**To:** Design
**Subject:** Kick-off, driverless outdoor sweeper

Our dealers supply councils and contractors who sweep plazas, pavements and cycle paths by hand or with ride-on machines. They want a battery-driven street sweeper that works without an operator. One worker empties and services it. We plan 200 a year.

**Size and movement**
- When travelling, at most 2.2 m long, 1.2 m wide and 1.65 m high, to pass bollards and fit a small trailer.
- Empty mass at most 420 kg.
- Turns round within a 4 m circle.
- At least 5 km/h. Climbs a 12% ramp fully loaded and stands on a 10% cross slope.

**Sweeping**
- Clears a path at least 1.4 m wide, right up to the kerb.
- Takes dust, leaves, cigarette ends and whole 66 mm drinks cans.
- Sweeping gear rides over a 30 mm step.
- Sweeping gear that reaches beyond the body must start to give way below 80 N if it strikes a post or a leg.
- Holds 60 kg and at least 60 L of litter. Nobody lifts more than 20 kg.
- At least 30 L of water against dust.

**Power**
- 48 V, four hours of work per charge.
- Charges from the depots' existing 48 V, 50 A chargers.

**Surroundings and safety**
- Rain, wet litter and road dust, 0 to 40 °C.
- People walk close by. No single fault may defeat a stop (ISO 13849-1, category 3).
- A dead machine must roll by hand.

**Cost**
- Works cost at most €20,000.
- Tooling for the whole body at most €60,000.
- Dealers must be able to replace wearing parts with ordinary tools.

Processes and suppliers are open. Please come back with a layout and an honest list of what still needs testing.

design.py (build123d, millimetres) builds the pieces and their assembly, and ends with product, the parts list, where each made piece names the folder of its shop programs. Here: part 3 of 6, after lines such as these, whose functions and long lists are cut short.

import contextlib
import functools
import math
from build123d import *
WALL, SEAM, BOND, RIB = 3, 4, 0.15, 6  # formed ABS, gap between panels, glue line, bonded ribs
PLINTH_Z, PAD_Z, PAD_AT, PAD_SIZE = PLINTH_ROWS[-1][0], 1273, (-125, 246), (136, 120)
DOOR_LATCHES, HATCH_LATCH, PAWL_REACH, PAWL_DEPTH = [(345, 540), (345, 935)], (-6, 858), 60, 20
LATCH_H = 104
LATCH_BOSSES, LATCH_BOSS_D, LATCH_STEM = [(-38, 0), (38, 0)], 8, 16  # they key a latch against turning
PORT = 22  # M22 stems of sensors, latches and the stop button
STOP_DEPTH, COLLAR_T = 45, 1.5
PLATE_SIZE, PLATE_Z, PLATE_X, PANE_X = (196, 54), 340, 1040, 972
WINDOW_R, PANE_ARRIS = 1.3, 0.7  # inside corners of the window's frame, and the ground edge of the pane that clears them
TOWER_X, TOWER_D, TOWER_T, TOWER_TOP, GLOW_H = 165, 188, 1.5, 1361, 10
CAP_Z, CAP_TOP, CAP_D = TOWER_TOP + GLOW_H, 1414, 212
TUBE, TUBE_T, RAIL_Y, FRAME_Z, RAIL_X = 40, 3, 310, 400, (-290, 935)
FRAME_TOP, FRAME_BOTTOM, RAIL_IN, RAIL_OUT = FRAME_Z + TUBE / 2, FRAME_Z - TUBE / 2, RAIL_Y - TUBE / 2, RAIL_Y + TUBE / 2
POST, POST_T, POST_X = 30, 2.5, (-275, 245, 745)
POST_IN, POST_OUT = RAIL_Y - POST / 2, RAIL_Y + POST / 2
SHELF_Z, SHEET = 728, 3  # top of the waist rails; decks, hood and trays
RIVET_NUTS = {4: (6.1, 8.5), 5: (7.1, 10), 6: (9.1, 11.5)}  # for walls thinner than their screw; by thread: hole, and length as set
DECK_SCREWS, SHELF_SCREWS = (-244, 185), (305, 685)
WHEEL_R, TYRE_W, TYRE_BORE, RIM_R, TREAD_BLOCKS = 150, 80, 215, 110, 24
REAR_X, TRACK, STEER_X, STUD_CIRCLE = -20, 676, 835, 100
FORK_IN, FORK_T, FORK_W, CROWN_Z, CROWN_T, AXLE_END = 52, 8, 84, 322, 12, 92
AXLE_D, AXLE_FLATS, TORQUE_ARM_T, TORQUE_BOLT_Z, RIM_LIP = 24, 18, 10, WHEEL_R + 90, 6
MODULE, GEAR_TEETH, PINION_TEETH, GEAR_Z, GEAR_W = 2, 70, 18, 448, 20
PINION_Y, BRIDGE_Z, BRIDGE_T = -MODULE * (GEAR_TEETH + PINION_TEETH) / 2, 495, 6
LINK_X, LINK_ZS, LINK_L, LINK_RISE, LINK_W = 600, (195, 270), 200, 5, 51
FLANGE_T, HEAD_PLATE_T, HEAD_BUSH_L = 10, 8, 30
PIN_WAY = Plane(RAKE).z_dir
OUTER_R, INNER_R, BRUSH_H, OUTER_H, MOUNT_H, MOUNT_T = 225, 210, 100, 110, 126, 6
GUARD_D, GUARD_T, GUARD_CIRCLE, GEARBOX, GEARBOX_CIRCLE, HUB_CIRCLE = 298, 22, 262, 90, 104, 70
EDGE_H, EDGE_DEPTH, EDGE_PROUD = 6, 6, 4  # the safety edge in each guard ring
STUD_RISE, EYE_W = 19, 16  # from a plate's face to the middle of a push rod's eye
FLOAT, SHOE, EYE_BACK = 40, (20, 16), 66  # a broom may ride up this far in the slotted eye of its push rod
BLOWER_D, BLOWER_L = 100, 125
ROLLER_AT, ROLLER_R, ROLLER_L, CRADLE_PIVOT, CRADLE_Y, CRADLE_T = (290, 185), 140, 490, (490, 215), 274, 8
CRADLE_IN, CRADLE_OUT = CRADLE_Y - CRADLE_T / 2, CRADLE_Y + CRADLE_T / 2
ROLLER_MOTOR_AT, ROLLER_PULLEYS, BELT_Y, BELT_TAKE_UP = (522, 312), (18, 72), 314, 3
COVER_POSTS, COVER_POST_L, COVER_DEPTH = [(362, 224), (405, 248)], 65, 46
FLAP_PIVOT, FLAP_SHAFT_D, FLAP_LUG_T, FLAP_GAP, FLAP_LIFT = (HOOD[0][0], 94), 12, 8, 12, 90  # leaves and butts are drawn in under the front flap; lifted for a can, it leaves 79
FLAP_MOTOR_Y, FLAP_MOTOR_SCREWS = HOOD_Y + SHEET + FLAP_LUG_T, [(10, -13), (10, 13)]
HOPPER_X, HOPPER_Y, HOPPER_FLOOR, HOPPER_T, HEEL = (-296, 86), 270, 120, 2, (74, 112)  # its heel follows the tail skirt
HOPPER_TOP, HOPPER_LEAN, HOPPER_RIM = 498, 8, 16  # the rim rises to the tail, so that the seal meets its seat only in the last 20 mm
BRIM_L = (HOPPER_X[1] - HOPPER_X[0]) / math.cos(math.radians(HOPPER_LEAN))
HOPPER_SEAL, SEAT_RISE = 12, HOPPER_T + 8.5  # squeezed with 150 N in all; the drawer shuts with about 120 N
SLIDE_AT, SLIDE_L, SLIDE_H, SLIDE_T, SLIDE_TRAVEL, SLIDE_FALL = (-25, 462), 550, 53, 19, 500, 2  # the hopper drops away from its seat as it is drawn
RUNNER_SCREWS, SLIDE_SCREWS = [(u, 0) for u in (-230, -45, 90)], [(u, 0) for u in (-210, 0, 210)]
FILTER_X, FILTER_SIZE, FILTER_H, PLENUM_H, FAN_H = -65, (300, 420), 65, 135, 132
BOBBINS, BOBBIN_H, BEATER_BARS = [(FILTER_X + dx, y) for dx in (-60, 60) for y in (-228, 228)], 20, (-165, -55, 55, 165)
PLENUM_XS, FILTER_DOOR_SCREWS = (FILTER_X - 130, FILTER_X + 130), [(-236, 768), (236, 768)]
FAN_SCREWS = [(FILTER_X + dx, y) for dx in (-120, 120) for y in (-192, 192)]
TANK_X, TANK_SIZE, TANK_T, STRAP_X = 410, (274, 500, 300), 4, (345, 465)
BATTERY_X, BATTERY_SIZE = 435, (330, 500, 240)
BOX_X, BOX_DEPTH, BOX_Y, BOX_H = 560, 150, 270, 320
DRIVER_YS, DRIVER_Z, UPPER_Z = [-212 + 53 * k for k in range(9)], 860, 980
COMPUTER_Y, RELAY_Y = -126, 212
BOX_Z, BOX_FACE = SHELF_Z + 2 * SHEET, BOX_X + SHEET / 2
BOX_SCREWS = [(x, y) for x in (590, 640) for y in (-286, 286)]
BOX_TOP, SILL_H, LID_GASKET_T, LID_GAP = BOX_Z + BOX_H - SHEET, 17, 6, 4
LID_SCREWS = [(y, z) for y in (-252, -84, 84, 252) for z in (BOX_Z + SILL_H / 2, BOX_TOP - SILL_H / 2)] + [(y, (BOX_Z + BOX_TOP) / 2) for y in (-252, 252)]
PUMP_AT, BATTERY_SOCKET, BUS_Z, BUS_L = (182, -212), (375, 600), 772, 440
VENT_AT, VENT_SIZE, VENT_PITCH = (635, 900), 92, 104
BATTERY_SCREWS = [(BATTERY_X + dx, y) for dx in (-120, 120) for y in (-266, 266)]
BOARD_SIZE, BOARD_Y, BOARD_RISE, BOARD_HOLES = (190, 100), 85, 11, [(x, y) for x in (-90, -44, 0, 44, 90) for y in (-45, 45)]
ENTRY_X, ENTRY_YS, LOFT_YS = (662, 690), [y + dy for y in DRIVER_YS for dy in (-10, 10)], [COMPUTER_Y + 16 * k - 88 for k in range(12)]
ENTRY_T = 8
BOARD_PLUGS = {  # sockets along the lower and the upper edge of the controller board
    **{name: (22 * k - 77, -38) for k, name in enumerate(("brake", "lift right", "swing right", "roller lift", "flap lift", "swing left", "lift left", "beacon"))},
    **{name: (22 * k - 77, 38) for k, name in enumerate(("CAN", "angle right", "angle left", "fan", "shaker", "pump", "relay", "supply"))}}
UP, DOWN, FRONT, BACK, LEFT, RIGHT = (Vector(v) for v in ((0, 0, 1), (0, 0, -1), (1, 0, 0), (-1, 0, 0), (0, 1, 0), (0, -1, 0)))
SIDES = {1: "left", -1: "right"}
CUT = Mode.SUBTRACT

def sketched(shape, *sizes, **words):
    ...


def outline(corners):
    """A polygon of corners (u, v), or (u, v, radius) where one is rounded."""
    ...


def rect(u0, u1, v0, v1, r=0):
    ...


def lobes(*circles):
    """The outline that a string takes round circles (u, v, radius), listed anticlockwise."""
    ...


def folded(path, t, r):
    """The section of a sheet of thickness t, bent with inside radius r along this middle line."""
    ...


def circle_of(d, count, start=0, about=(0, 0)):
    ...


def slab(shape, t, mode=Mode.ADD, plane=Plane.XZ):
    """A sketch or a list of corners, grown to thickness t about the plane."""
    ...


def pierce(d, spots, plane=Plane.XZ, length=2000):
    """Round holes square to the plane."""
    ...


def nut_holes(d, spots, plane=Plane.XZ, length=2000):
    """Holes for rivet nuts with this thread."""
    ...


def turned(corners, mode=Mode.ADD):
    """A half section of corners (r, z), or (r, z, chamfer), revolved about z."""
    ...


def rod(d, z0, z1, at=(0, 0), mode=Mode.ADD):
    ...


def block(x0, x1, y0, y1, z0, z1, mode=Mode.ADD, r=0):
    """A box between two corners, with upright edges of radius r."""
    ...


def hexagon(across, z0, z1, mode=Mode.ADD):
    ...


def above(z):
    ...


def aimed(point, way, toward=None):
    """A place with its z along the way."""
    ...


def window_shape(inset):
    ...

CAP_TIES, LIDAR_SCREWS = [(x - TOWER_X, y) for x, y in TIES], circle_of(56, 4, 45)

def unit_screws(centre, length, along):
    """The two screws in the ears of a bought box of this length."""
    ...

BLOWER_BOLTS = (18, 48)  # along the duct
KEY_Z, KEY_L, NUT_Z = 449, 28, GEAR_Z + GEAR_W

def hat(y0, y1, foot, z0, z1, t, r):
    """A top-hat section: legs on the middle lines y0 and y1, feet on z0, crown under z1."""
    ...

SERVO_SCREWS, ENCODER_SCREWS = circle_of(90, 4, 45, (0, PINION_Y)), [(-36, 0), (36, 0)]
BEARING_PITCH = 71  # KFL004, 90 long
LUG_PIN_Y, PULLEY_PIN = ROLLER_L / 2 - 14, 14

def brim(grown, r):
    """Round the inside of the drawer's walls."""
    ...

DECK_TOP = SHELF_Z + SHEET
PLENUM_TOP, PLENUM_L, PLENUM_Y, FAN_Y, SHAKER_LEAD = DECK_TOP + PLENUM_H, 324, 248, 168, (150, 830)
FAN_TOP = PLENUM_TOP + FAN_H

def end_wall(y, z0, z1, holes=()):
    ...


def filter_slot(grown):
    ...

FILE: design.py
def make_plenum_end():
    wall = end_wall(PLENUM_Y, DECK_TOP, PLENUM_TOP)
    with BuildPart() as part:
        add(wall)
        slab(filter_slot(2), 10, CUT)
        nut_holes(5, FILTER_DOOR_SCREWS)
    return part.part


def make_filter_door():
    with BuildPart() as part:
        slab(rect(-PLENUM_Y, PLENUM_Y, DECK_TOP + 0.5, DECK_TOP + FILTER_H + 10, 3), SHEET)
        pierce(5.5, FILTER_DOOR_SCREWS)
    return part.part


def make_filter_pad():
    with BuildPart() as part:  # plugs the slot and keeps the filter home; squeezed to 5
        slab(filter_slot(0), 7)
    return part.part


def make_plenum_front():
    return end_wall(PLENUM_Y, DECK_TOP, PLENUM_TOP, [SHAKER_LEAD])  # for the shaker's lead


def make_fan_box():
    with BuildPart() as part:
        extrude(Plane.YZ.offset(-340) * hat(-FAN_Y, FAN_Y, 36, PLENUM_TOP, FAN_TOP, SHEET, 4), 340 + FILTER_X + 160)
        pierce(5.5, FAN_SCREWS + circle_of(70, 4, 45, (FILTER_X, 0)), Plane.XY)
        pierce(20, [(FILTER_X, 0)], Plane.XY)
    return part.part


def make_fan_box_end():
    return end_wall(FAN_Y, PLENUM_TOP, FAN_TOP)


# ================================================================ Water and electrics
STRAP_SCREWS = [(x, s * (TANK_SIZE[1] / 2 + 24)) for x in STRAP_X for s in SIDES]


def entry(rows, wider=0, longer=0):
    """The window in the case through which the leads pass with their plugs on."""
    return rect(rows[0] - 10 - wider, rows[-1] + 10 + wider, ENTRY_YS[0] - 8 - longer, ENTRY_YS[-1] + 8 + longer, 5)


def entry_screws(rows):
    return [((rows[0] + rows[-1]) / 2, s * (ENTRY_YS[-1] + 19)) for s in SIDES]


def make_shelf():
    x0, x1, z = POST_X[1] + 18, POST_X[2] - 18, SHELF_Z + SHEET / 2
    with BuildPart() as part:
        slab(folded([(x0, z - 30), (x0, z), (x1, z), (x1, z - 30)], SHEET, 4), 2 * POST_OUT)
        for s in SIDES:  # the stiffening flanges end short of the rails
            block(x0 - 5, x0 + 12, s * (POST_IN - 5), s * 400, 600, 800, CUT)
            block(x1 - 12, x1 + 5, s * (POST_IN - 5), s * 400, 600, 800, CUT)
        slab(entry(ENTRY_X, 8, 22), 20, CUT, Plane.XY.offset(z))
        pierce(5.5, [(x, s * RAIL_Y) for x in SHELF_SCREWS for s in SIDES], Plane.XY)
        nut_holes(5, STRAP_SCREWS + BOX_SCREWS, Plane.XY)
    return part.part


def make_tank_stop():
    with BuildPart() as part:
        slab([(-60, 0), (60, 0), (50, 40, 8), (-50, 40, 8)], SHEET)
    return part.part


def tank_body(wall=0):
    with BuildPart() as part:
        Box(*[size - 2 * wall for size in TANK_SIZE])
        fillet(part.edges(), 30 - wall)
    return part.part


FILLER_AT, FILLER_RISE, OUTLET_AT = (0, 86), 35, (-160, -104)  # the filler faces the left door, the outlet the pump


def make_water_tank():
    with BuildPart() as part:
        add(tank_body())
        add(tank_body(TANK_T), mode=CUT)
        pierce(48, [FILLER_AT], Plane.XZ.offset(-TANK_SIZE[1] / 2), 20)
        pierce(12, [OUTLET_AT], Plane.YZ.offset(-TANK_SIZE[0] / 2), 20)
    return part.part


def make_tank_strap():
    y, z0, z1 = TANK_SIZE[1] / 2 + 1.5, DECK_TOP + 1, DECK_TOP + TANK_SIZE[2] + 1
    with BuildPart() as part:
        slab(folded([(-y - 34, z0), (-y, z0), (-y, z1), (y, z1), (y, z0), (y + 34, z0)], 2, 3), 30, plane=Plane.YZ)
        pierce(5.5, [(0, y) for _, y in STRAP_SCREWS[:2]], Plane.XY)
    return part.part


UNIT_SCREWS = [*[s for y in DRIVER_YS for s in unit_screws((y, DRIVER_Z), 100, (0, 1))], *[s for y in (COMPUTER_Y, RELAY_Y) for s in unit_screws((y, UPPER_Z), 80, (0, 1))],
               *unit_screws((0, BUS_Z), BUS_L, (1, 0))]
FLAP_HOLE = (sum(ENTRY_X) / 2, DRIVER_YS[6])
FLOOR_HOLES = [(x, y) for x in ENTRY_X for y in ENTRY_YS] + [FLAP_HOLE]  # for the cables

TOP_HOLES = [(ENTRY_X[0], y) for y in (*LOFT_YS, BOARD_Y + BOARD_PLUGS["beacon"][0], *[RELAY_Y + dy for dy in (-15, -7, 1, 9)])]
VENT_SCREWS = [(u * VENT_PITCH / 2, v * VENT_PITCH / 2) for u in (-1, 1) for v in (-1, 1)]
BOARD_SCREWS = [(BOARD_Y + u, UPPER_Z + v) for u, v in BOARD_HOLES]
SILL_Y = BOX_Y - 30
CASE_NUTS, SILL_NUTS = [(y, z) for y, z in LID_SCREWS if abs(y) > SILL_Y], sorted({y for y, _ in LID_SCREWS if abs(y) < SILL_Y})


def make_electronics_case():
    front = BOX_X + BOX_DEPTH
    with BuildPart() as part:
        extrude(Plane.XY.offset(BOX_Z) * folded([(front, -SILL_Y), (front, -BOX_Y), (BOX_X, -BOX_Y), (BOX_X, BOX_Y), (front, BOX_Y), (front, SILL_Y)], SHEET, 3), BOX_H - SHEET)
        nut_holes(4, UNIT_SCREWS, Plane.YZ.offset(BOX_X), 10)
        pierce(4.2, BOARD_SCREWS, Plane.YZ.offset(BOX_X), 10)
        nut_holes(4, CASE_NUTS, Plane.YZ.offset(front), 10)
        slab(Pos(VENT_AT) * sketched(RectangleRounded, VENT_SIZE, VENT_SIZE, 12), 4 * BOX_Y, CUT)
        nut_holes(4, [(VENT_AT[0] + u, VENT_AT[1] + v) for u, v in VENT_SCREWS])
    return part.part


def make_case_floor():
    with BuildPart() as part:
        slab(rect(BOX_X - 6, BOX_X + BOX_DEPTH + 4, -BOX_Y - 23, BOX_Y + 23, 4), SHEET)
        pierce(5.5, BOX_SCREWS)
        slab(entry(ENTRY_X), 10, CUT)
        nut_holes(4, entry_screws(ENTRY_X))
    return part.part


def make_case_top():
    with BuildPart() as part:  # its drip edge reaches over the lid
        slab(rect(BOX_X - 6, BOX_X + BOX_DEPTH + 14, -BOX_Y - 6, BOX_Y + 6, 6), SHEET)
        slab(entry(ENTRY_X[:1]), 10, CUT)
        nut_holes(4, entry_screws(ENTRY_X[:1]))
    return part.part


def make_case_sill():
    with BuildPart() as part:  # closes the flange for the lid's gasket, above and below
        slab(rect(-SILL_Y, SILL_Y, -SILL_H / 2, SILL_H / 2), SHEET)
        nut_holes(4, [(y, 0) for y in SILL_NUTS])
    return part.part


def lid_shape():
    return rect(5 - BOX_Y, BOX_Y - 5, BOX_Z + 0.5, BOX_TOP - 0.5, 4)


def make_case_lid():
    with BuildPart() as part:
        slab(lid_shape(), SHEET)
        pierce(4.5, LID_SCREWS)
    return part.part


def make_lid_gasket():
    with BuildPart() as part:
        slab(lid_shape(), LID_GASKET_T)
        slab(rect(-SILL_Y, SILL_Y, BOX_Z + SILL_H, BOX_TOP - SILL_H, 4), 20, CUT)
        pierce(6, LID_SCREWS)
    return part.part


def make_controller_board():
    with BuildPart() as part:
        extrude(sketched(RectangleRounded, *BOARD_SIZE, 3), 1.6)
        pierce(3.2, BOARD_HOLES, Plane.XY)
    return part.part


# ================================================================ Bought parts, modelled simply
HEADS = {3: (5.5, 2.5), 4: (7, 3), 5: (8.5, 4), 6: (10, 5), 8: (13, 6), 10: (16, 8)}  # ISO 4762: head and key
BUTTONS = {4: (7.6, 2.2, 2.5), 5: (9.5, 2.75, 3), 6: (10.5, 3.3, 4)}  # ISO 7380: head, height and key
NUTS = {5: (8, 4.7, 6.2), 8: (13, 6.8, 9.2)}  # ISO 7040, with a nylon insert: flats, hexagon and height
STANDARDS = {"Screw": "ISO4762", "Button screw": "ISO7380", "Set screw": "ISO4026", "Nut": "ISO7040"}


def make_screw(d, length):
    head, key = HEADS[d]
    with BuildPart() as part:
        turned([(0, -length), (d / 2, -length, d / 10), (d / 2, 0), (head / 2, 0), (head / 2, d, d / 10), (0, d)])
        hexagon(key, d / 2, d, CUT)
    return part.part


def make_button_screw(d, length):
    head, high, key = BUTTONS[d]
    with BuildPart() as part:
        turned([(0, -length), (d / 2, -length, d / 10), (d / 2, 0), (head / 2, 0), (head / 2, 0.15 * high), (0.42 * head, 0.55 * high), (0.24 * head, high), (0, high)])
        hexagon(key, high / 3, high, CUT)
    return part.part


def make_set_screw(d, length):
    with BuildPart() as part:
        turned([(0, -length), (d / 2, -length, d / 10), (d / 2, 0), (0, 0)])
        hexagon(d / 2, -d / 2, 0, CUT)
    return part.part


def nut(d, flats, high):
    with BuildPart() as part:
        hexagon(flats, 0, high)
        rod(d, 0, high, mode=CUT)
    return part.part


def make_nut(d):
    flats, body, high = NUTS[d]
    with BuildPart() as part:
        add(nut(d, flats, body))
        turned([(d / 2, body), (0.47 * flats, body), (0.47 * flats, high, d / 9), (d / 2, high)])
    return part.part


def thread(male, d, pitch, start, end):
    return {"male": male, "d": d, "pitch": pitch, "from": list(start), "to": list(end)}


def tapped(d, pitch, spots, z0, z1):
    return [thread(False, d, pitch, (*spot, z0), (*spot, z1)) for spot in spots]


def spun(*corners):
    with BuildPart() as part:
        turned(list(corners))
    return part.part


def hub(d, z, *corners):
    """A turned ring with a hole for a set screw, along +x."""
    with BuildPart() as part:
        turned(list(corners))
        pierce(d, [(0, z)], Plane.YZ.offset(15), 30)
    return part.part


def radial(d, pitch, z, bore, outside):
    return [thread(False, d, pitch, (outside / 2, 0, z), (bore / 2, 0, z))]


def clip(bore, outside, t, mouth):
    with BuildPart() as part:
        turned(rect(bore / 2, outside / 2, 0, t))
        block(-outside, 0, -mouth / 2, mouth / 2, 0, t, CUT)
    return part.part


def make_e_clip():
    return clip(9, 18.5, 1.1, 7.6)


def make_circlip_20():
    return clip(19, 23.4, 1.2, 3.6)


def make_circlip_25():
    return clip(23.9, 29, 1.2, 4)


def make_bush_12():
    return spun((6.03, -11), (7, -11), (7, 0), (10, 0), (10, 1), (6.03, 1))


def make_bush_20():
    return spun((10.04, -15), (11.5, -15), (11.5, 0), (15, 0), (15, 1.5), (10.04, 1.5))


def make_head_bush():
    return spun((10.04, -HEAD_BUSH_L), (11.5, -HEAD_BUSH_L), (11.5, 0), (15, 0), (15, 1.5), (10.04, 1.5))


def rivet_nut(d):
    hole, length = RIVET_NUTS[d]  # its sunk head and the collar that forms behind the wall are left off
    return spun((d / 2, -length), (hole / 2 + 0.01, -length, 0.4), (hole / 2 + 0.01, 0), (0.56 * d, 0), (0.56 * d, d + 0.5 - length), (d / 2, d + 0.5 - length))


def rivet_thread(d, pitch):
    length = RIVET_NUTS[d][1]
    return tapped(d, pitch, [(0, 0)], d + 0.5 - length, -length)


def make_rivet_nut_m4():
    return rivet_nut(4)


def make_rivet_nut_m5():
    return rivet_nut(5)


def make_rivet_nut_m6():
    return rivet_nut(6)


def make_roof_grommet():
    return spun((9.5, -9), (11.9, -9, 0.5), (11.9, 0), (17, 0), (17, 2), (12, 3), (11, 8), (9.5, 8))


def make_spring_pin_6():
    return spun((1.8, -45), (3.08, -45, 0.5), (3.08, 45, 0.5), (1.8, 45))


def make_pulley_pin():
    return spun((1.8, -20), (3.08, -20, 0.5), (3.08, 20, 0.5), (1.8, 20))


def make_hinge_screw():
    with BuildPart() as part:
        turned([(0, -11), (3, -11, 0.5), (3, 0), (3.99, 0), (3.99, 12), (6.5, 12), (6.5, 17.5, 0.5), (0, 17.5)])
        hexagon(4, 14, 18, CUT)
    return part.part


def make_panel_nut():
    return nut(PORT, 27, 5)


def standoff(d, flats, length, stud):
    with BuildPart() as part:
        hexagon(flats, 0, length)
        rod(d, -stud, 0)
        rod(d, length - 2.5 * d, length, mode=CUT)
    return part.part


TIE_L = CAP_Z - PLINTH_Z


def make_tower_tie():
    return standoff(6, 10, TIE_L, 10)


def make_cover_post():
    return standoff(6, 10, COVER_POST_L, 8)


def make_filter_post():
    return standoff(5, 8, FILTER_H, 10)


def make_thumb_screw():
    return spun((0, -16), (2.5, -16, 0.5), (2.5, 0), (10, 0, 0.4), (10, 4, 0.4), (0, 4))


def runner_shape(play, mode):
    """The inner member of a slide, with the lugs that stop it; the middle member and the balls are left off"""
    end = SLIDE_L / 2 - 3
    block(-SLIDE_L / 2, end, -15 - play, 15 + play, 0, 11 + play, mode)
    block(-SLIDE_L / 2, end, -19 - play, 19 + play, 6 - play, 11 + play, mode)
    block(end - 40 - SLIDE_TRAVEL * bool(play), end, -23 - play, 23 + play, 6 - play, 11 + play, mode)


def make_slide_rail():
    with BuildPart() as part:
        block(-SLIDE_L / 2, SLIDE_L / 2, -SLIDE_H / 2, SLIDE_H / 2, 3, SLIDE_T)
        runner_shape(0.05, CUT)
        pierce(6, SLIDE_SCREWS, Plane.XY)
    return part.part


def make_slide_runner():
    with BuildPart() as part:
        runner_shape(0, Mode.ADD)
        pierce(6, RUNNER_SCREWS, Plane.XY)
    return part.part


def make_cap_sleeve():
    return spun((3.2, 0), (4.02, 0), (4.02, WALL), (5.5, WALL), (5.5, WALL + 1), (3.2, WALL + 1))


def make_lid_spacer():
    return spun(*rect(2.15, 3, 0, LID_GAP))


def make_board_standoff():
    return spun(*rect(1.5, 2.1, 0, SHEET + BOARD_RISE))


# ---- Wheels and steering
def make_wheel_bearing_inner():
    return spun((12.5, 0, 0.3), (16.8, 0), (16.8, 3.55), (23.1, 3.55, 2), (23.1, 11.45, 2), (16.8, 11.45), (16.8, 15), (12.5, 15, 0.3))  # with the row of balls


def make_wheel_bearing_outer():
    return spun((16.9, 0), (26, 0, 0.3), (26, 15, 0.3), (16.9, 15), (16.9, 11.5), (23.15, 11.5, 2), (23.15, 3.5, 2), (16.9, 3.5))  # with both seals


KINGPIN_BORE = 35  # bore
KINGPIN_OD = 72  # outside diameter
KINGPIN_T = 18.25  # width in all, back to back
KINGPIN_B = 17  # width of the inner ring
KINGPIN_CW = 15  # width of the outer ring
KINGPIN_RI = 1.5  # inner ring: corner radius at the back, smallest
KINGPIN_RO = 1.5  # outer ring: corner radius at the back, smallest
KINGPIN_ROLLER = 8.7  # roller diameter, middle
KINGPIN_N = 17  # rollers
KINGPIN_ANGLE = 13.856  # outer raceway from the axis
KINGPIN_LEAN = 11.931  # roller axis from the shaft's axis
KINGPIN_APEX = -117.359  # height where the cones meet
KINGPIN_S = 129.395  # from there to the roller's middle


def make_kingpin_outer_ring():
    slope = math.tan(math.radians(KINGPIN_ANGLE))
    with BuildPart() as ring:
        Cylinder(KINGPIN_OD / 2, KINGPIN_CW, align=(Align.CENTER, Align.CENTER, Align.MIN))
        fillet(ring.edges().filter_by(GeomType.CIRCLE).sort_by(Axis.Z)[0], KINGPIN_RO)
        Cone(0.04 - KINGPIN_APEX * slope, 0.04 + (KINGPIN_CW - KINGPIN_APEX) * slope, KINGPIN_CW, align=(Align.CENTER, Align.CENTER, Align.MIN), mode=Mode.SUBTRACT)
    return ring.part


def make_kingpin_inner_ring():
    half = math.radians(KINGPIN_ANGLE - KINGPIN_LEAN)  # the roller's own taper
    slope = math.tan(math.radians(KINGPIN_LEAN) - half)
    long = 0.68 * KINGPIN_B
    low, high = KINGPIN_T - 0.87 * KINGPIN_B, KINGPIN_T - 0.19 * KINGPIN_B  # the raceway lies between two ribs
    r_low, r_high = (low - KINGPIN_APEX) * slope + 0.05, (high - KINGPIN_APEX) * slope + 0.05
    cage = (KINGPIN_BORE + KINGPIN_OD) / 4 + 0.2 * KINGPIN_ROLLER
    flare = 0.41 * KINGPIN_B * math.tan(math.radians(KINGPIN_LEAN))
    with BuildPart() as ring:
        with Locations((0, 0, (low + high) / 2)):
            Cone(cage - flare, cage + flare, 0.82 * KINGPIN_B)
            Cone(cage - flare - 0.12 * KINGPIN_ROLLER, cage + flare - 0.12 * KINGPIN_ROLLER, 0.82 * KINGPIN_B, mode=Mode.SUBTRACT)
        with Locations(*[Rot(0, 0, 360 * k / KINGPIN_N) * Pos(0, 0, KINGPIN_APEX) * Rot(0, KINGPIN_LEAN, 0) * Pos(0, 0, KINGPIN_S) for k in range(KINGPIN_N)]):
            Cone((KINGPIN_S - long / 2) * math.tan(half), (KINGPIN_S + long / 2) * math.tan(half), long)
        with BuildSketch(Plane.XZ):
            Polygon((KINGPIN_BORE / 2, KINGPIN_T - KINGPIN_B), (r_low + 0.12 * KINGPIN_ROLLER, KINGPIN_T - KINGPIN_B), (r_low + 0.12 * KINGPIN_ROLLER, low), (r_low, low), (r_high, high),
                    (r_high + 0.35 * KINGPIN_ROLLER, high), (r_high + 0.35 * KINGPIN_ROLLER, KINGPIN_T), (KINGPIN_BORE / 2, KINGPIN_T), align=None)
        revolve(axis=Axis.Z)
        fillet(ring.edges().filter_by(GeomType.CIRCLE).group_by(Axis.Z)[-1].sort_by(SortBy.RADIUS)[0], KINGPIN_RI)
    return ring.part


def lip_seal(r):
    return spun((r, 0), (36, 0), (36, 8), (33, 8), (33, 2), (r + 2.5, 2), (r + 2.5, 6), (r, 6))


def make_kingpin_seal():
    return lip_seal(22.5)


def make_gear_seal():
    return lip_seal(24)


def make_kingpin_nut():
    with BuildPart() as part:
        turned([(17.5, 0), (25, 0, 2), (25, 11), (17.5, 11)])
        with PolarLocations(25, 4):
            Box(4, 5, 30, mode=CUT)
    return part.part


def make_gear_key():
    with BuildPart() as part:
        extrude(Plane.YZ.offset(12.5) * Pos(0, KEY_Z) * sketched(SlotOverall, KEY_L - 0.04, 10.02, rotation=90), 8)
    return part.part


def make_steering_servo():
    with BuildPart() as part:
        block(-40, 40, -40, 40, 0, 10, r=6)
        rod(50, -4, 0)
        rod(72, 10, 75)
        block(-30, 30, -30, 30, 75, 165, r=6)
        rod(24, -4, 40, mode=CUT)
        pierce(6.6, circle_of(90, 4, 45), Plane.XY)
    return part.part


def make_steering_servo_shaft():
    with BuildPart() as part:
        turned([(0, GEAR_Z + 12 - BRIDGE_Z), (2.5, GEAR_Z + 12 - BRIDGE_Z), (2.5, GEAR_Z - 1.5 - BRIDGE_Z), (7.99, GEAR_Z - 1.5 - BRIDGE_Z, 0.5), (7.99, NUT_Z + 2 - BRIDGE_Z), (11.95, NUT_Z + 2 - BRIDGE_Z), (11.95, 39.9), (0, 39.9)])
        block(5, 10, -2.49, 2.49, GEAR_Z - BRIDGE_Z, NUT_Z - BRIDGE_Z)
    return part.part


def make_steering_encoder():
    with BuildPart() as part:
        rod(58, 0, 24)
        block(-42, 42, -7, 7, 0, 2, r=3)
        rod(30.2, 0, 24, mode=CUT)
        pierce(4.5, ENCODER_SCREWS, Plane.XY)
    return part.part


def make_steering_encoder_hub():
    return hub(4, 28, *rect(10, 15, 1, 32))


def make_tyre():
    w = TYRE_W / 2
    with BuildPart() as part:
        revolve(Plane.XZ * outline([(TYRE_BORE / 2, -w), (WHEEL_R, 2 - w, 9), (WHEEL_R, w - 2, 9), (TYRE_BORE / 2, w)]), Axis.Z)
        with Locations(*[Rot(0, 0, (k + 0.25 * s + 0.5) * 360 / TREAD_BLOCKS) * Pos(WHEEL_R, 0, s * (w - 12)) for k in range(TREAD_BLOCKS) for s in SIDES]):
            Box(16, 9, 44, mode=CUT)
    return part.part


def make_rear_rim():
    with BuildPart() as part:
        turned([(34.2, 0), (RIM_R - 4, 0), (RIM_R - 4, -44), *tyre_seat(), (RIM_R - 4, 44), (RIM_R - 4, 5), (34.2, 5)])
        pierce(11, circle_of(STUD_CIRCLE, 4, 45), Plane.XY)
    return part.part


def make_hub_motor_axle():
    r = AXLE_D / 2
    with BuildPart() as part:
        turned([(0, -AXLE_END), (r, -AXLE_END, 1), (r, -FORK_IN), (17.5, -FORK_IN), (17.5, -29.9), (90, -29.9), (90, 29.9), (17.5, 29.9), (17.5, FORK_IN), (r, FORK_IN), (r, AXLE_END, 1), (0, AXLE_END)])
        for s in SIDES:
            for x in (-AXLE_FLATS / 2 - r, AXLE_FLATS / 2):
                block(x, x + r, -r, r, s * FORK_IN, s * AXLE_END, CUT)
        rod(10.1, -AXLE_END, -FORK_IN, mode=CUT)
    return part.part


def make_brake_lever():
    with BuildPart() as part:  # its cam spindle runs through the axle; a quarter turn holds the brake open, and the machine can be pushed
        rod(10, -AXLE_END - 1, -FORK_IN - 0.1)
        extrude(Plane.XY.offset(-AXLE_END - 1) * lobes((0, 0, 11), (0, -70, 7)), -6)
    return part.part


def tyre_seat():
    """The bed of a rim, with a flange on each side of the tyre."""
    w, lip = TYRE_W / 2, RIM_R + RIM_LIP
    return [(lip, -w - 4, 1), (lip, -w, 1), (RIM_R, -w), (RIM_R, w), (lip, w, 1), (lip, w + 4, 1)]


RIM_SCREWS, RIM_FACE, RIM_FLANGE = circle_of(160, 6), 38, 5


def make_hub_motor_shell():
    with BuildPart() as part:
        turned([(17.55, -45), (40, -45), (60, -RIM_FACE), (RIM_R - 10, -RIM_FACE), (RIM_R - 10, RIM_FACE), (60, RIM_FACE), (40, 45), (17.55, 45), (17.55, 30), (92, 30), (92, -30), (17.55, -30)])
        pierce(6, RIM_SCREWS, Plane.XY.offset(-RIM_FACE), 15)
    return part.part


def make_front_rim():
    with BuildPart() as part:  # six screws at 6 kN grip it with 5.4 kN; the motor's peak torque asks for 3.3
        turned([(68, -RIM_FACE), (68, -RIM_FACE - RIM_FLANGE), (RIM_R - 4, -RIM_FACE - RIM_FLANGE), (RIM_R - 4, -44), *tyre_seat(), (RIM_R - 9.95, 44), (RIM_R - 9.95, -RIM_FACE)])
        pierce(6.6, RIM_SCREWS, Plane.XY)
    return part.part


def make_axle_nut():
    return nut(AXLE_D, 36, 18)


# ---- Push rods: the case's eye is the origin, the rod runs along x, the pins along y, but along z in the swing rod's case
SHORT_ROD, FLOAT_ROD = 228, 274  # eye to eye, drawn in: with a round eye, and to the far end of a slotted one


def push_case(closed, eye=0):
    with BuildPart() as part:
        slab([(-12, -12, 11), (18, -12), (18, 12), (-12, 12, 11)], EYE_W, plane=Plane.XZ.rotated((eye, 0, 0)))
        slab(lobes((0, 0, 17), (0, 40, 17)), 38, plane=Plane.YZ.offset(36))
        extrude(Plane.YZ.offset(55) * sketched(Circle, 16), closed - 78)
        extrude(Plane.YZ.offset(55) * Pos(0, 40) * sketched(Circle, 16), 80)
        extrude(Plane.YZ.offset(40) * sketched(Circle, 10.05), closed, mode=CUT)
        pierce(12.1, [(0, 0)], Plane.XZ.rotated((eye, 0, 0)))
    return part.part


def make_push_rod_case():
    return push_case(SHORT_ROD)


def make_push_rod():
    with BuildPart() as part:
        extrude(Plane.YZ.offset(-EYE_BACK) * sketched(Circle, 10), EYE_BACK + 42 - FLOAT_ROD)
        extrude(Plane.YZ.offset(-EYE_BACK) * sketched(Circle, 4), 14)
    return part.part


def make_swing_rod_case():
    return push_case(SHORT_ROD, 90)


def make_swing_rod():
    with BuildPart() as part:
        extrude(Plane.YZ.offset(-14) * sketched(Circle, 10), 56 - SHORT_ROD)
        slab([(-16, -10), (12, -12, 11), (12, 12, 11), (-16, 10)], EYE_W)
        pierce(12.1, [(0, 0)])
    return part.part


# ---- Brushes and their drives
def make_brush_motor():
    with BuildPart() as part:
        block(-GEARBOX / 2, GEARBOX / 2, -GEARBOX / 2, GEARBOX / 2, 0, 62, r=8)
        turned([(0, 62), (40, 62), (40, 136), (38, 136), (38, 140), (41, 140), (41, 168, 4), (0, 168)])
        rod(34, -4, 0)
        seam = sketched(Rectangle, 2 * GEARBOX, 2 * GEARBOX) - sketched(RectangleRounded, GEARBOX - 3, GEARBOX - 3, 6.5)
        extrude(Plane.XY.offset(50) * seam, 2, mode=CUT)  # between the gearbox and the motor's flange
        extrude(Plane.YZ.offset(36) * Pos(0, 152) * sketched(Circle, 11), 8)  # capped boss on the end bell
        extrude(Plane.YZ.offset(44) * Pos(0, 152) * sketched(Circle, 8), -1.5, mode=CUT)
        extrude(Plane.YZ.offset(-38) * Pos(0, 152) * sketched(Circle, 9), -14)  # cable gland
        rod(20, -4, 40, mode=CUT)
        pierce(6.6, circle_of(GEARBOX_CIRCLE, 4, 45), Plane.XY)
    return part.part


def make_brush_motor_shaft():
    with BuildPart() as part:  # with its key, DIN 6885 5 x 5, and a tapped end
        turned([(0, -22), (2.5, -22), (2.5, -37), (7.49, -37, 0.5), (7.49, -9), (9.95, -9), (9.95, 39.9), (0, 39.9)])
        block(5, 9.5, -2.49, 2.49, -35, -10)
    return part.part


def disc_brush(reach, high):
    """Two rows of tufts in a moulded disc."""
    tufts = []
    for count, root, tip in ((60, reach / 2 - 8, reach - 7), (44, reach / 2 - 26, reach - 46)):
        a, b = Vector(root, 0, BRUSH_H - 13), Vector(tip, 0, BRUSH_H - high + 8)
        tuft = Solid.make_cone(2.6 * root / count, 2.75 * tip / count, (b - a).length, Plane(a, z_dir=b - a))
        tufts += [Rot(0, 0, 360 * (k + 0.5) / count) * tuft for k in range(count)]
    with BuildPart() as part:
        turned([(15.2, BRUSH_H - 8), (50, BRUSH_H - 8), (55, BRUSH_H - 20), (reach / 2 + 6, BRUSH_H - 20), (reach / 2 + 6, BRUSH_H - 8), (reach / 2 - 4, BRUSH_H), (15.2, BRUSH_H)])
        pierce(6.6, circle_of(HUB_CIRCLE, 3, 60), Plane.XY)
        add(tufts)
    return part.part


def make_outer_brush():
    return disc_brush(OUTER_R, OUTER_H)


def make_inner_brush():
    return disc_brush(INNER_R, BRUSH_H)


def make_spray_nozzle():
    with BuildPart() as part:
        rod(6, -6, 0)
        hexagon(14, 0, 26)
        rod(9, 26, 38)
        extrude(Plane.YZ.offset(0) * Pos(0, 16) * sketched(Circle, 5), 50)
    return part.part


def make_guard_edge():
    root, crest = GUARD_D / 2 - EDGE_DEPTH - 0.05, GUARD_D / 2 + EDGE_PROUD
    with BuildPart() as part:
        revolve(Plane.XZ * outline([(root, -EDGE_H / 2), (crest, -EDGE_H / 2, 2.5), (crest, EDGE_H / 2, 2.5), (root, EDGE_H / 2)]), Axis.Z)
    return part.part


def make_eye_bolt():
    with BuildPart() as part:
        Torus(14, 4, rotation=(90, 0, 0))
        turned([(0, 15), (5, 15), (5, 20), (4, 20), (4, 70, 0.8), (0, 70)])
    return part.part


def make_blower():
    r = BLOWER_D / 2
    with BuildPart() as part:
        rod(BLOWER_D, 0, BLOWER_L)
        block(-9, 9, -r - 4, r + 4, 8, 58)
        rod(BLOWER_D - 10, 0, BLOWER_L, mode=CUT)
        turned([(0, 52), (19, 52), (19, 104), (8, 120), (0, 122)])
        with Locations(*[Rot(0, 0, a) * Pos(32, 0, 90) for a in range(0, 360, 72)]):
            Box(30, 2, 26)
        for z in (0, BLOWER_L - 5):  # finger guards with gaps of 5.5
            rod(8, z, z + 2)
            for ring_r in range(10, 40, 7):
                turned(rect(ring_r - 0.5, ring_r + 1, z, z + 2))
            with Locations(*[Rot(0, 0, a) * Pos(25, 0, z + 1) for a in range(0, 360, 72)]):
                Box(44, 2, 2)
        rod(5.1, 52, 70, mode=CUT)
        for s in SIDES:
            pierce(6, [(0, z) for z in BLOWER_BOLTS], Plane.XZ.offset(s * (r + 4)), 16)
    return part.part


def make_blower_rotor():
    with BuildPart() as part:
        turned([(0, 12), (12, 16), (19, 30), (19, 51), (2.5, 51), (2.5, 69.9), (0, 69.9)])
        with Locations(*[Rot(0, 0, a) * Location((30, 0, 40), (35, 0, 0)) for a in range(0, 360, 40)]):
            Box(26, 1.6, 18)
    return part.part


def make_angle_sensor():
    with BuildPart() as part:
        rod(36, 0, 24)
        block(-31, 31, -6, 6, 0, 3, r=4)
        pierce(4.5, unit_screws((0, 0), 36, (1, 0)), Plane.XY)
    return part.part


def make_sensor_magnet():
    return spun(*rect(0, 3, 0, 3))


def make_roller_brush():
    with BuildPart() as part:
        turned(rect(35, 46, -ROLLER_L / 2, ROLLER_L / 2))
        with Locations(*[Rot(0, 0, 45 * row + 22.5 + 1.5 * k) * Location((44, 0, 32 * k + 8 * (row % 2 * 2 - 1)), (0, 90, 0)) for row in range(8) for k in range(-7, 8)]):
            Cone(5, 12, ROLLER_R - 45, align=(Align.CENTER, Align.CENTER, Align.MIN))
        for s in SIDES:
            block(-50, 50, -3.1, 3.1, s * (LUG_PIN_Y - 4), s * ROLLER_L, CUT)
    return part.part


def make_roller_bearing_housing():
    bolts = [(-BEARING_PITCH / 2, 0), (BEARING_PITCH / 2, 0)]
    with BuildPart() as part:
        extrude(lobes((*bolts[0], 9.5), (0, 0, 27.5), (*bolts[1], 9.5), (0, 0, 27.5)), 8)
        rod(52, 8, 16)
        rod(29.1, 0, 16, mode=CUT)
        pierce(10, bolts, Plane.XY)
    return part.part


def make_roller_bearing_ring():
    return hub(4, 20, *rect(10, 14.5, 1, 24))


def make_roller_motor():
    with BuildPart() as part:
        turned([(0, -165), (48, -165, 5), (48, 0), (25, 0), (25, 3), (6.05, 3), (6.05, -60), (0, -60)])
        pierce(6, circle_of(76, 4, 45), Plane.XY, 24)
    return part.part


def make_roller_motor_shaft():
    end = BELT_Y + 11 - CRADLE_IN
    with BuildPart() as part:  # with its key, DIN 6885 4 x 4
        rod(12, -59.9, end)
        block(4, 7.5, -1.99, 1.99, end - 32, end - 2)
    return part.part


PULLEY_R = [5 * count / math.pi / 2 - 0.57 for count in ROLLER_PULLEYS]


def make_motor_pulley():
    r = PULLEY_R[0]
    with BuildPart() as part:
        add(hub(5, -16, (6, -22), (13, -22), (13, -10), (r + 3, -10), (r + 3, -8.5), (r, -8.5), (r, 8.5), (r + 3, 8.5), (r + 3, 10), (6, 10)))
        block(0, 7.8, -2, 2, -22, 10, CUT)
    return part.part


def make_roller_pulley():
    r = PULLEY_R[1]
    with BuildPart() as part:
        turned([(10, -10), (20, -10), (20, -4), (r - 8, -4), (r - 8, -10), (r, -10), (r, 10), (r - 8, 10), (r - 8, 4), (20, 4), (20, 22), (10, 22)])
        pierce(6.1, [(0, PULLEY_PIN)], Plane.YZ)
    return part.part


def make_roller_belt():  # the teeth of belt and pulleys are left off
    with BuildPart() as part:
        for grown, mode in ((2, Mode.ADD), (0.02, CUT)):
            slab(lobes((*ROLLER_MOTOR_AT, PULLEY_R[0] + grown), (*ROLLER_AT, PULLEY_R[1] + grown)), 15, mode)
    return part.part


def make_flap_motor():
    with BuildPart() as part:
        block(-15, 36, -18, 18, 0, 25, r=5)
        extrude(Plane.YZ.offset(36) * Pos(0, 12.5) * sketched(Circle, 12), 32)
        rod(20.1, 0, 25, mode=CUT)
        pierce(4.5, FLAP_MOTOR_SCREWS, Plane.XY)
    return part.part


def make_flap_motor_hub():
    return hub(4, 29.5, *rect(FLAP_SHAFT_D / 2, 10, 1.5, 34))


# ---- Air and water
def make_panel_filter():
    w, l = FILTER_SIZE[0] / 2, FILTER_SIZE[1] / 2
    with BuildPart() as part:
        block(-w - 10, w + 10, -l - 10, l + 10, 0, FILTER_H, r=6)
        chamfer(part.edges().group_by(Axis.Z)[-1], 2)
        block(-w, w, -l, l, 0, FILTER_H, CUT)
        pleats = [(-w + 10 * k, 4 + (FILTER_H - 7) * (k % 2)) for k in range(31)]
        slab(pleats + [(x, z + 6) for x, z in pleats[::-1]], 2 * l)
        add(above(FILTER_H), mode=CUT)
    return part.part


def make_hopper_seal():  # its hollow is left off
    r = HOPPER_SEAL / 2
    path = outline(brim(HOPPER_RIM - r, HOPPER_SEAL)).wire()
    with BuildPart() as part:
        with BuildSketch(Plane.YZ.offset(-BRIM_L / 2)), Locations((HOPPER_Y - HOPPER_T + HOPPER_RIM - r, 0)):
            add(outline([(-r, 0), (r, 0), (r, HOPPER_SEAL, r - 1), (-r, HOPPER_SEAL, r - 1)]))
        sweep(path=path)
    return part.part


def make_rubber_bobbin():
    return spun((0, -8), (2, -8, 0.4), (2, 0), (5, 0), (5, BOBBIN_H), (2, BOBBIN_H), (2, BOBBIN_H - 6), (0, BOBBIN_H - 6))


def make_chamber_grommet():
    return make_roof_grommet()


def make_fan_motor():
    with BuildPart() as part:
        turned([(0, -70), (36, -70), (36, -22), (46, -22), (46, 0), (0, 0)])
        pierce(5, circle_of(70, 4, 45), Plane.XY, 20)
    return part.part


def make_fan_impeller():
    low = SHEET + 3 - FAN_H
    with BuildPart() as part:
        turned([(0, -76), (42, -76), (42, -28), (125, -28), (125, -25), (36.1, -25), (36.1, -70.1), (0, -70.1)])
        turned([(80, low), (83, low), (92, low + 14), (125, low + 18), (125, low + 21), (90, low + 17)])
        with Locations(*[Rot(0, 0, 360 * k / 7) * Location((103, 0, (low + 18 - 26) / 2), (0, 0, 55)) for k in range(7)]):
            Box(52, 3, -26 - low - 18)
    return part.part


def boxed(length, width, high, fins=0):
    """A bought unit with two ears for M4 screws, and its socket on top."""
    with BuildPart() as part:
        block(-length / 2, length / 2, -width / 2, width / 2, 0, high, r=4)
        block(-length / 2 - 13, length / 2 + 13, -8, 8, 0, 2, r=3)
        block(8 - length / 2, 28 - length / 2, -max(16, width / 2 - 12), max(16, width / 2 - 12), high, high + 8, r=2)
        for k in range(fins):
            y = width * ((k + 1) / (fins + 1) - 0.5)
            block(34 - length / 2, length, y - 2, y + 2, high - 10, high, CUT)
        pierce(4.5, unit_screws((0, 0), length, (1, 0)), Plane.XY)
    return part.part


def make_filter_shaker():
    return boxed(70, 40, 36)


def make_water_pump():
    return boxed(130, 60, 58)


def make_filler_cap():
    knee = Location((0, 0, 20), (0, FILLER_RISE, 0))
    mitre = Plane(Location((0, 0, 20), (0, FILLER_RISE / 2, 0)))
    stub = spun((20, -4), (23.8, -4), (23.8, 0), (33, 0), (33, 3), (25, 3), (25, 40), (20, 40))
    neck = spun((20.5, -20), (24.5, -20), (24.5, 70), (30, 70), (30, 88, 2), (0, 88), (0, 84), (20.5, 84))
    with BuildPart() as part:
        add(stub.split(mitre, Keep.BOTTOM))
        add((knee * neck).split(mitre, Keep.TOP))
    return part.part


def make_tank_outlet():
    return spun((3.5, -4), (5.8, -4), (5.8, 0), (13, 0), (13, 3), (5, 3), (5, 22), (3.5, 22))


def make_pick_up_tube():
    """Its own z points into the tank, and its x down; it ends 10 over the floor."""
    depth = TANK_SIZE[2] / 2 - TANK_T + OUTLET_AT[1] - 10
    knee = Location((0, 0, 24), (0, 90, 0))
    mitre = Plane(Location((0, 0, 24), (0, 45, 0)))
    level_leg, upright_leg = spun(*rect(2.5, 3.5, -20, 34)), spun(*rect(2.5, 3.5, -10, depth))
    with BuildPart() as part:
        add(level_leg.split(mitre, Keep.BOTTOM))
        add((knee * upright_leg).split(mitre, Keep.TOP))
    return part.part


# ---- Electrics
def make_battery():
    l, w, h = BATTERY_SIZE
    x, z = BATTERY_SOCKET[0] - BATTERY_X, BATTERY_SOCKET[1] - FRAME_TOP - SHEET
    with BuildPart() as part:
        block(-l / 2, l / 2, -w / 2, w / 2, 0, h, r=10)
        block(20 - l / 2, l / 2 - 20, -w / 2 - 28, w / 2 + 28, 0, 3, r=6)
        block(x - 28, x + 28, w / 2, w / 2 + 26, z - 28, z + 28, r=3)  # its socket lies in the left door
        pierce(6.6, [(x - BATTERY_X, y) for x, y in BATTERY_SCREWS], Plane.XY)
    return part.part


def make_main_fuse():
    return boxed(70, 36, 36)


def make_charging_fuse():
    return boxed(70, 36, 36)


def make_converter_fuses():
    return boxed(70, 36, 36)


def cable_entry(rows, d, holes):
    """A split frame that closes round the leads; each slit grommet suits its own lead, but all are drawn alike"""
    with BuildPart() as part:
        slab(entry(rows, 6, 20), ENTRY_T)
        pierce(d, holes)
        pierce(4.5, entry_screws(rows))
    return part.part


def make_floor_entry():
    return cable_entry(ENTRY_X, 9.5, FLOOR_HOLES)


def make_top_entry():
    return cable_entry(ENTRY_X[:1], 5.5, TOP_HOLES)


def vent(depth):
    """A louvred cover over a filter mat, with its housing behind the wall."""
    half, rim = VENT_SIZE / 2 - 0.5, VENT_PITCH / 2 + 6
    with BuildPart() as part:
        block(-rim, rim, -rim, rim, 0, 6, r=5)
        block(-half, half, -half, half, -depth, 0, r=12)
        rod(VENT_SIZE - 8, -depth, 0, mode=CUT)
        for x in range(-35, 36, 10):
            block(x - 3, x + 3, -38, 38, 0, 6, CUT)
        pierce(4.5, VENT_SCREWS, Plane.XY)
    return part.part


def make_case_fan():  # its rotor is left off
    return vent(28)


def make_case_vent():
    return vent(10)


def make_isolator():
    return boxed(70, 68, 60)


def make_contactor():
    return boxed(70, 60, 70)


def make_second_contactor():
    return boxed(70, 60, 70)


def make_charging_socket():
    return boxed(70, 56, 26)


def make_busbar():
    return boxed(BUS_L, 36, 26)


def make_servo_driver():
    return boxed(100, 48, 60, 4)


def make_traction_driver():
    return boxed(100, 48, 60, 4)


def make_twin_driver():
    return boxed(100, 48, 60, 4)


def make_converter_24_v():
    return boxed(100, 48, 60, 5)


def make_converter_12_v():
    return boxed(100, 48, 60, 5)


def make_computer():
    return boxed(80, 220, 60, 14)


def make_safety_relay():
    return boxed(80, 45, 60)


def make_loudspeaker():
    return spun((0, 0), (20, 0), (20, 22), (30, 50), (27, 50), (10, 36), (0, 38))


def make_beacon():
    return spun(*rect(TOWER_D / 2 - 10.5, TOWER_D / 2 - 8.05, 1, GLOW_H - 1))


def make_lidar():
    with BuildPart() as part:
        turned([(0, 0), (44, 0), (44, 10), (41, 10), (41, 46), (44, 46), (44, 54, 2), (0, 54)])
        pierce(4, LIDAR_SCREWS, Plane.XY, 16)
    return part.part


def make_camera_bar():
    with BuildPart() as part:
        block(-20, 20, -100, 100, -45, 0, r=5)
        pierce(18, [(0, y) for y in (-75, -25, 25, 75)], Plane.XY, 4)
    return part.part


def make_window_pane():
    with BuildPart() as part:
        extrude(Plane.YZ.offset(PANE_X + 0.1) * window_shape(4.5), 3, dir=FRONT)
        chamfer(part.edges().group_by(Axis.X)[0], PANE_ARRIS)
    return part.part


def make_barrel_camera():
    return spun((0, -36), (15, -36), (15, 2, 1), (9, 2), (5, 5), (0, 6))


def make_tip_camera():
    return spun((0, -18), (7.9, -18), (7.9, 0), (9.5, 0), (9.5, 2), (5, 4), (0, 4.5))


STEM = [thread(True, PORT, 1.5, (0, 0, 0), (0, 0, -12))]


def stemmed(*head, depth=12):
    """A round head on an M22 stem."""
    return spun((0, -depth), (PORT / 2, -depth), (PORT / 2, 0), *head)

def make_nose_camera():
    return stemmed((23, 0), (23, 3, 1), (14, 4), (8, 7), (0, 8), depth=30)


def make_side_sonar():
    with BuildPart() as part:
        extrude(sketched(RectangleRounded, 30, 34, 9), 9, taper=6)
        fillet(part.edges().group_by(Axis.Z)[-1], 2)
        rod(18, 8, 9, mode=CUT)
        rod(PORT, -22, 0)
    return part.part


def make_corner_sonar():
    return stemmed((24, 0), (15, 20, 3), (9, 20), (9, 19), (0, 19), depth=22)


def make_hopper_switch():
    return stemmed((15, 0), (15, 38, 1), (0, 38), depth=16)


def make_nose_sonar():
    with BuildPart() as part:
        loft([Plane.XY.offset(z) * sketched(SlotOverall, l, w, rotation=90) for z, l, w in ((0, 66, 52), (24, 46, 26))])
        rod(PORT, -22, 0)
        pierce(16, [(0, -10), (0, 10)], Plane.XY.offset(24), 8)
    return part.part


def make_roof_puck():
    return stemmed((82, 0), (82, 9, 3), (62, 16), (32, 20), (0, 21), depth=20)


def make_dome_aerial():
    with BuildPart() as part:
        revolve(Plane.XZ * outline([(0, -18), (PORT / 2, -18), (PORT / 2, 0), (24, 0), (22, 46, 20), (0, 46)]), Axis.Z)
    return part.part


def make_stop_button():
    return spun((0, -STOP_DEPTH), (PORT / 2, -STOP_DEPTH), (PORT / 2, COLLAR_T), (15, COLLAR_T), (15, 11), (11, 13), (11, 20), (17, 23), (17, 30, 3), (0, 32))


def make_stop_collar():
    return spun(*rect(PORT / 2 + 0.25, 22.5, 0, COLLAR_T))


def make_key_switch():
    with BuildPart() as part:
        add(stemmed((15, 0), (15, 8, 2), (9, 8), (9, 11, 0.5), (0, 11), depth=STOP_DEPTH))
        block(-4, 4, -1, 1, 8, 11, CUT)
    return part.part


def make_latch():
    with BuildPart() as part:
        block(-LATCH_H / 2, LATCH_H / 2, -14, 14, 0, 4, r=5)
        block(4 - LATCH_H / 2, LATCH_H / 2 - 4, -9.5, 9.5, 2, 4, CUT, r=3)
        block(22 - LATCH_H / 2, LATCH_H / 2 - 5, -8, 8, 2, 4, r=2)
        rod(14, 2, 4, (13 - LATCH_H / 2, 0))  # lock barrel, with its keyway
        block(9 - LATCH_H / 2, 17 - LATCH_H / 2, -1, 1, 2.5, 4, CUT)
        rod(PORT, -LATCH_STEM, 0)
        rod(10.1, -LATCH_STEM, 0, mode=CUT)
        for boss in LATCH_BOSSES:
            rod(LATCH_BOSS_D, -7, 0, boss)
    return part.part


def make_latch_pawl():
    with BuildPart() as part:
        rod(10, -PAWL_DEPTH, -0.1)
        extrude(Plane.XY.offset(-PAWL_DEPTH) * lobes((0, 0, 10), (PAWL_REACH - 8, 0, 8)), -4)
        for s in SIDES:  # ramps that draw the door in
            extrude(Plane.YZ.offset(14) * outline([(s * 2.5, -PAWL_DEPTH), (s * 11, -PAWL_DEPTH), (s * 11, -PAWL_DEPTH - 3)]), PAWL_REACH, dir=FRONT, mode=CUT)
    return part.part


# ================================================================ Assembly, step by step
# Places are given for the left side; on the right side they are mirrored.
PLACES, FASTENERS, ROD_CASES, BODIES, ORDER = {}, {}, {}, {"frame": []}, []
JOINS, JOINTS, LOOPS, COUPLES, FOLLOWERS, DRIVES, SPRINGS, STOPS, CABLES = ([] for _ in range(9))
NOW = {"side": 1, "body": "frame", "steps": ORDER}
HERE = Location()


@contextlib.contextmanager
def now(**state):
    before = dict(NOW)
    NOW.update(state)
    yield
    NOW.update(before)


def sides():
    for s, word in SIDES.items():
        with now(side=s):
            yield word


def sided(point):
    x, y, z = Vector(point)
    return [round(v, 10) for v in (x, y * NOW["side"], z)]


def step(copies, way, travel, turn=None):
    """The travel is a length along the way, or a list of moves outward from the place; a turn (point, axis, angle) comes before them."""
    route = {"path": [sided(move) for move in travel]} if isinstance(travel, list) else {"from": sided(way), "travel": travel}
    if turn:
        route["turn"] = {"at": sided(turn[0]), "axis": [v * NOW["side"] for v in sided(turn[1])], "angle": turn[2]}
    NOW["steps"].append({"put": copies, **route} if NOW["steps"] else {"put": copies})


@contextlib.contextmanager
def group(name, way, travel, turn=None):
    """What is put together aside, and then goes in as one."""
    with now(steps=[]):
        yield
        steps = NOW["steps"]
    NOW["steps"].append({"group": name, "steps": steps})
    step(["@" + name], way, travel, turn)


def copy(name, at=HERE, body=None, **joins):
    plane = Plane(at)
    PLACES.setdefault(name, []).append(at if NOW["side"] > 0 else Plane(Vector(sided(at.position)), *[Vector(v.X, -v.Y, v.Z) for v in (plane.x_dir, plane.z_dir)]).location)
    new = f"{name}-{len(PLACES[name])}"
    BODIES.setdefault(body or NOW["body"], []).append(new)
    for how, others in joins.items():
        JOINS.extend([new, other, how] for other in ([others] if isinstance(others, str) else others))
    return new


def put(name, at=HERE, way=UP, travel=60, **words):
    new = copy(name, at, **words)
    step([new], way, travel)
    return new


def axis_of(place):
    return Plane(place).z_dir


def seat(name, at, travel=40, **words):
    """A piece that goes in along its own z."""
    return put(name, at, axis_of(at), travel, **words)


def fasten(kind, d, length, points, way, travel=None):
    """Screws or nuts that bear at these points, their heads toward the way; a screw that has no lock nut has a nylon locking patch."""
    name = f"{kind} M{d}" + (f"x{length}" if length else "")
    FASTENERS[name] = (kind, d, length)
    copies = [copy(name, aimed(point, way)) for point in points]
    step(copies, way, travel or (length or 10) + 6)
    return copies


def rivet_nuts(d, points, way, wall, travel=15):
    """Set flush in a thin wall, from the face that holds these points."""
    step([copy(f"Rivet nut M{d}", aimed(point, way), crimp=wall) for point in points], way, travel)


def sleeved_screws(length, places, cover, travel):
    """M6 screws that clamp a brass sleeve, and so can't crush the plastic round it; the places lie on its outside."""
    for place in places:
        seat("Cap sleeve", place * Pos(0, 0, -WALL), 10, press=cover)
        fasten("Button screw", 6, length, at_z([(0, 0)], 1, place), axis_of(place), travel)


def at_z(spots, z, place=HERE):
    return [(place * Pos(*spot, z)).position for spot in spots]


def at_y(spots, y):
    return [(x, y, z) for x, z in spots]


def at_x(spots, x):
    return [(x, y, z) for y, z in spots]


def hinge(name, on, moves, at, axis, span=None, **words):
    """The span is the same on both sides."""
    JOINTS.append({"name": name, "type": "hinge", "on": on, "moves": moves, "at": sided(at), "axis": [v * NOW["side"] for v in sided(axis)], **({"range": span} if span else {}), **words})


def drive(joint, by, rated, peak, speed, brake=False):
    DRIVES.append({"joint": joint, "by": by, "rated": rated, "peak": peak, "speed": speed, "brake": brake})


def bushes(name, boss, centre, axis, half, travel=13):
    for k in (1, -1):
        seat(name, aimed(Vector(centre) + axis * (k * half), axis * k), travel, press=boss)


def set_screw(d, length, tip, body):
    """It bears on a shaft at the origin of this place, from its +x."""
    with now(body=body):
        fasten("Set screw", d, length, [(tip * Pos(length, 0)).position], Plane(tip).x_dir)


def stud(point, way, plate):
    return seat("Rod stud", aimed(point, way), 10, weld=plate)


def e_clip(point, way, toward):
    place = aimed(point, way, toward)
    return put("E-clip", place, Plane(place).x_dir, 18)


def link_pin(head, way, body, travel=60):
    with now(body=body):
        seat("Link pin", aimed(head, way), travel)
        e_clip(Vector(head) - way * (LINK_W + 0.55), -way, DOWN)


def slide(name, on, moves, at, axis, span=None, **words):
    JOINTS.append({"name": name, "type": "slide", "on": on, "moves": moves, "at": sided(at), "axis": sided(axis), **({"range": span} if span else {}), **words})


def rod_places(name, fixed, moving, way, motor):
    """The places of the two eyes of a push rod from a stud on one body to a stud on another; each is (body, the stud's foot)."""
    a, b = (Vector(foot) + way * STUD_RISE for _, foot in (fixed, moving))
    along = (b - a).normalized()
    ROD_CASES[name] = Plane(a, along, (motor - along * motor.dot(along)).normalized()).location
    return ROD_CASES[name], Plane(b, along, along.cross(way)).location, along


def pin_rod(name, fixed, moving, case, end, way, last):
    """Clips on both studs; last is the body that closes the loop."""
    along = Plane(case).x_dir
    for (body, _), eye, toward in ((fixed, case, -along), (moving, end, along)):
        with now(body=body):
            e_clip(eye.position + way * (EYE_W / 2 + 0.55), way, toward)
    hinge(f"{name} case", fixed[0], f"{name} case", case.position, way)
    LOOPS.append({"between": [last, moving[0]], "at": sided(end.position), "axis": sided(way)})


def fit_swing_rod(name, fixed, moving, travel):
    case, end, along = rod_places(name, fixed, moving, PIN_WAY, PIN_WAY)
    pair = [copy("Swing rod case", case, f"{name} case"), copy("Swing rod", end, f"{name} rod")]
    step(pair, PIN_WAY, travel)
    pin_rod(name, fixed, moving, case, end, PIN_WAY, f"{name} rod")
    slide(f"{name} stroke", f"{name} case", f"{name} rod", case.position + along * (SHORT_ROD - 30), along)
    return pair


HANGING = {f"{name} float": 0 for name in ("lift left", "lift right", "roller lift")}  # every broom hangs at the end of its slot
SPREAD = {f"swing {word}": 80 for word in SIDES.values()}
SWEEPING = {**SPREAD, **HANGING, "lift left": 48, "lift right": 48, "roller lift": -40}  # all five brooms meet the road


def fit_lift_rod(name, fixed, moving, way, motor, stroke, travel=45):
    """The rod sets how deep a broom may go: its weight holds the shoe at one end of the slot, and the road can lift it from there."""
    case, end, along = rod_places(name, fixed, moving, way, motor)
    down = 1 if sum(stroke) > 0 else -1
    tip = end * Pos(FLOAT * (down < 0), 0)
    with group(name, way, travel):
        pair = [copy("Push rod case", case, f"{name} case"), copy("Push rod", tip, f"{name} rod")]
        step(pair, way, 0)
        slot = [put("Float eye", tip, along, 20, body=f"{name} rod"), put("Float shoe", end, way, 20, body=f"{name} shoe")]
    pin_rod(name, fixed, moving, case, end, way, f"{name} shoe")
    slide(name, f"{name} case", f"{name} rod", case.position + along * (SHORT_ROD - 30), along, stroke, after={f"{name} float": 0})
    slide(f"{name} float", f"{name} rod", f"{name} shoe", end.position, along * -down, [0, FLOAT], after={name: down * FLOAT}, holds_by="load")
    STOPS.extend({"joint": f"{name} float", "at": at, "between": slot} for at in (0, FLOAT))
    drive(name, pair, 1000, 1000, 15, True)


def run_x(y, z):
    """Where a tube lies whose own z runs forward; its -x wall is on top."""
    return aimed((0, y, z), FRONT, DOWN)


def run_y(x, z):
    return aimed((x, 0, z), LEFT, DOWN)
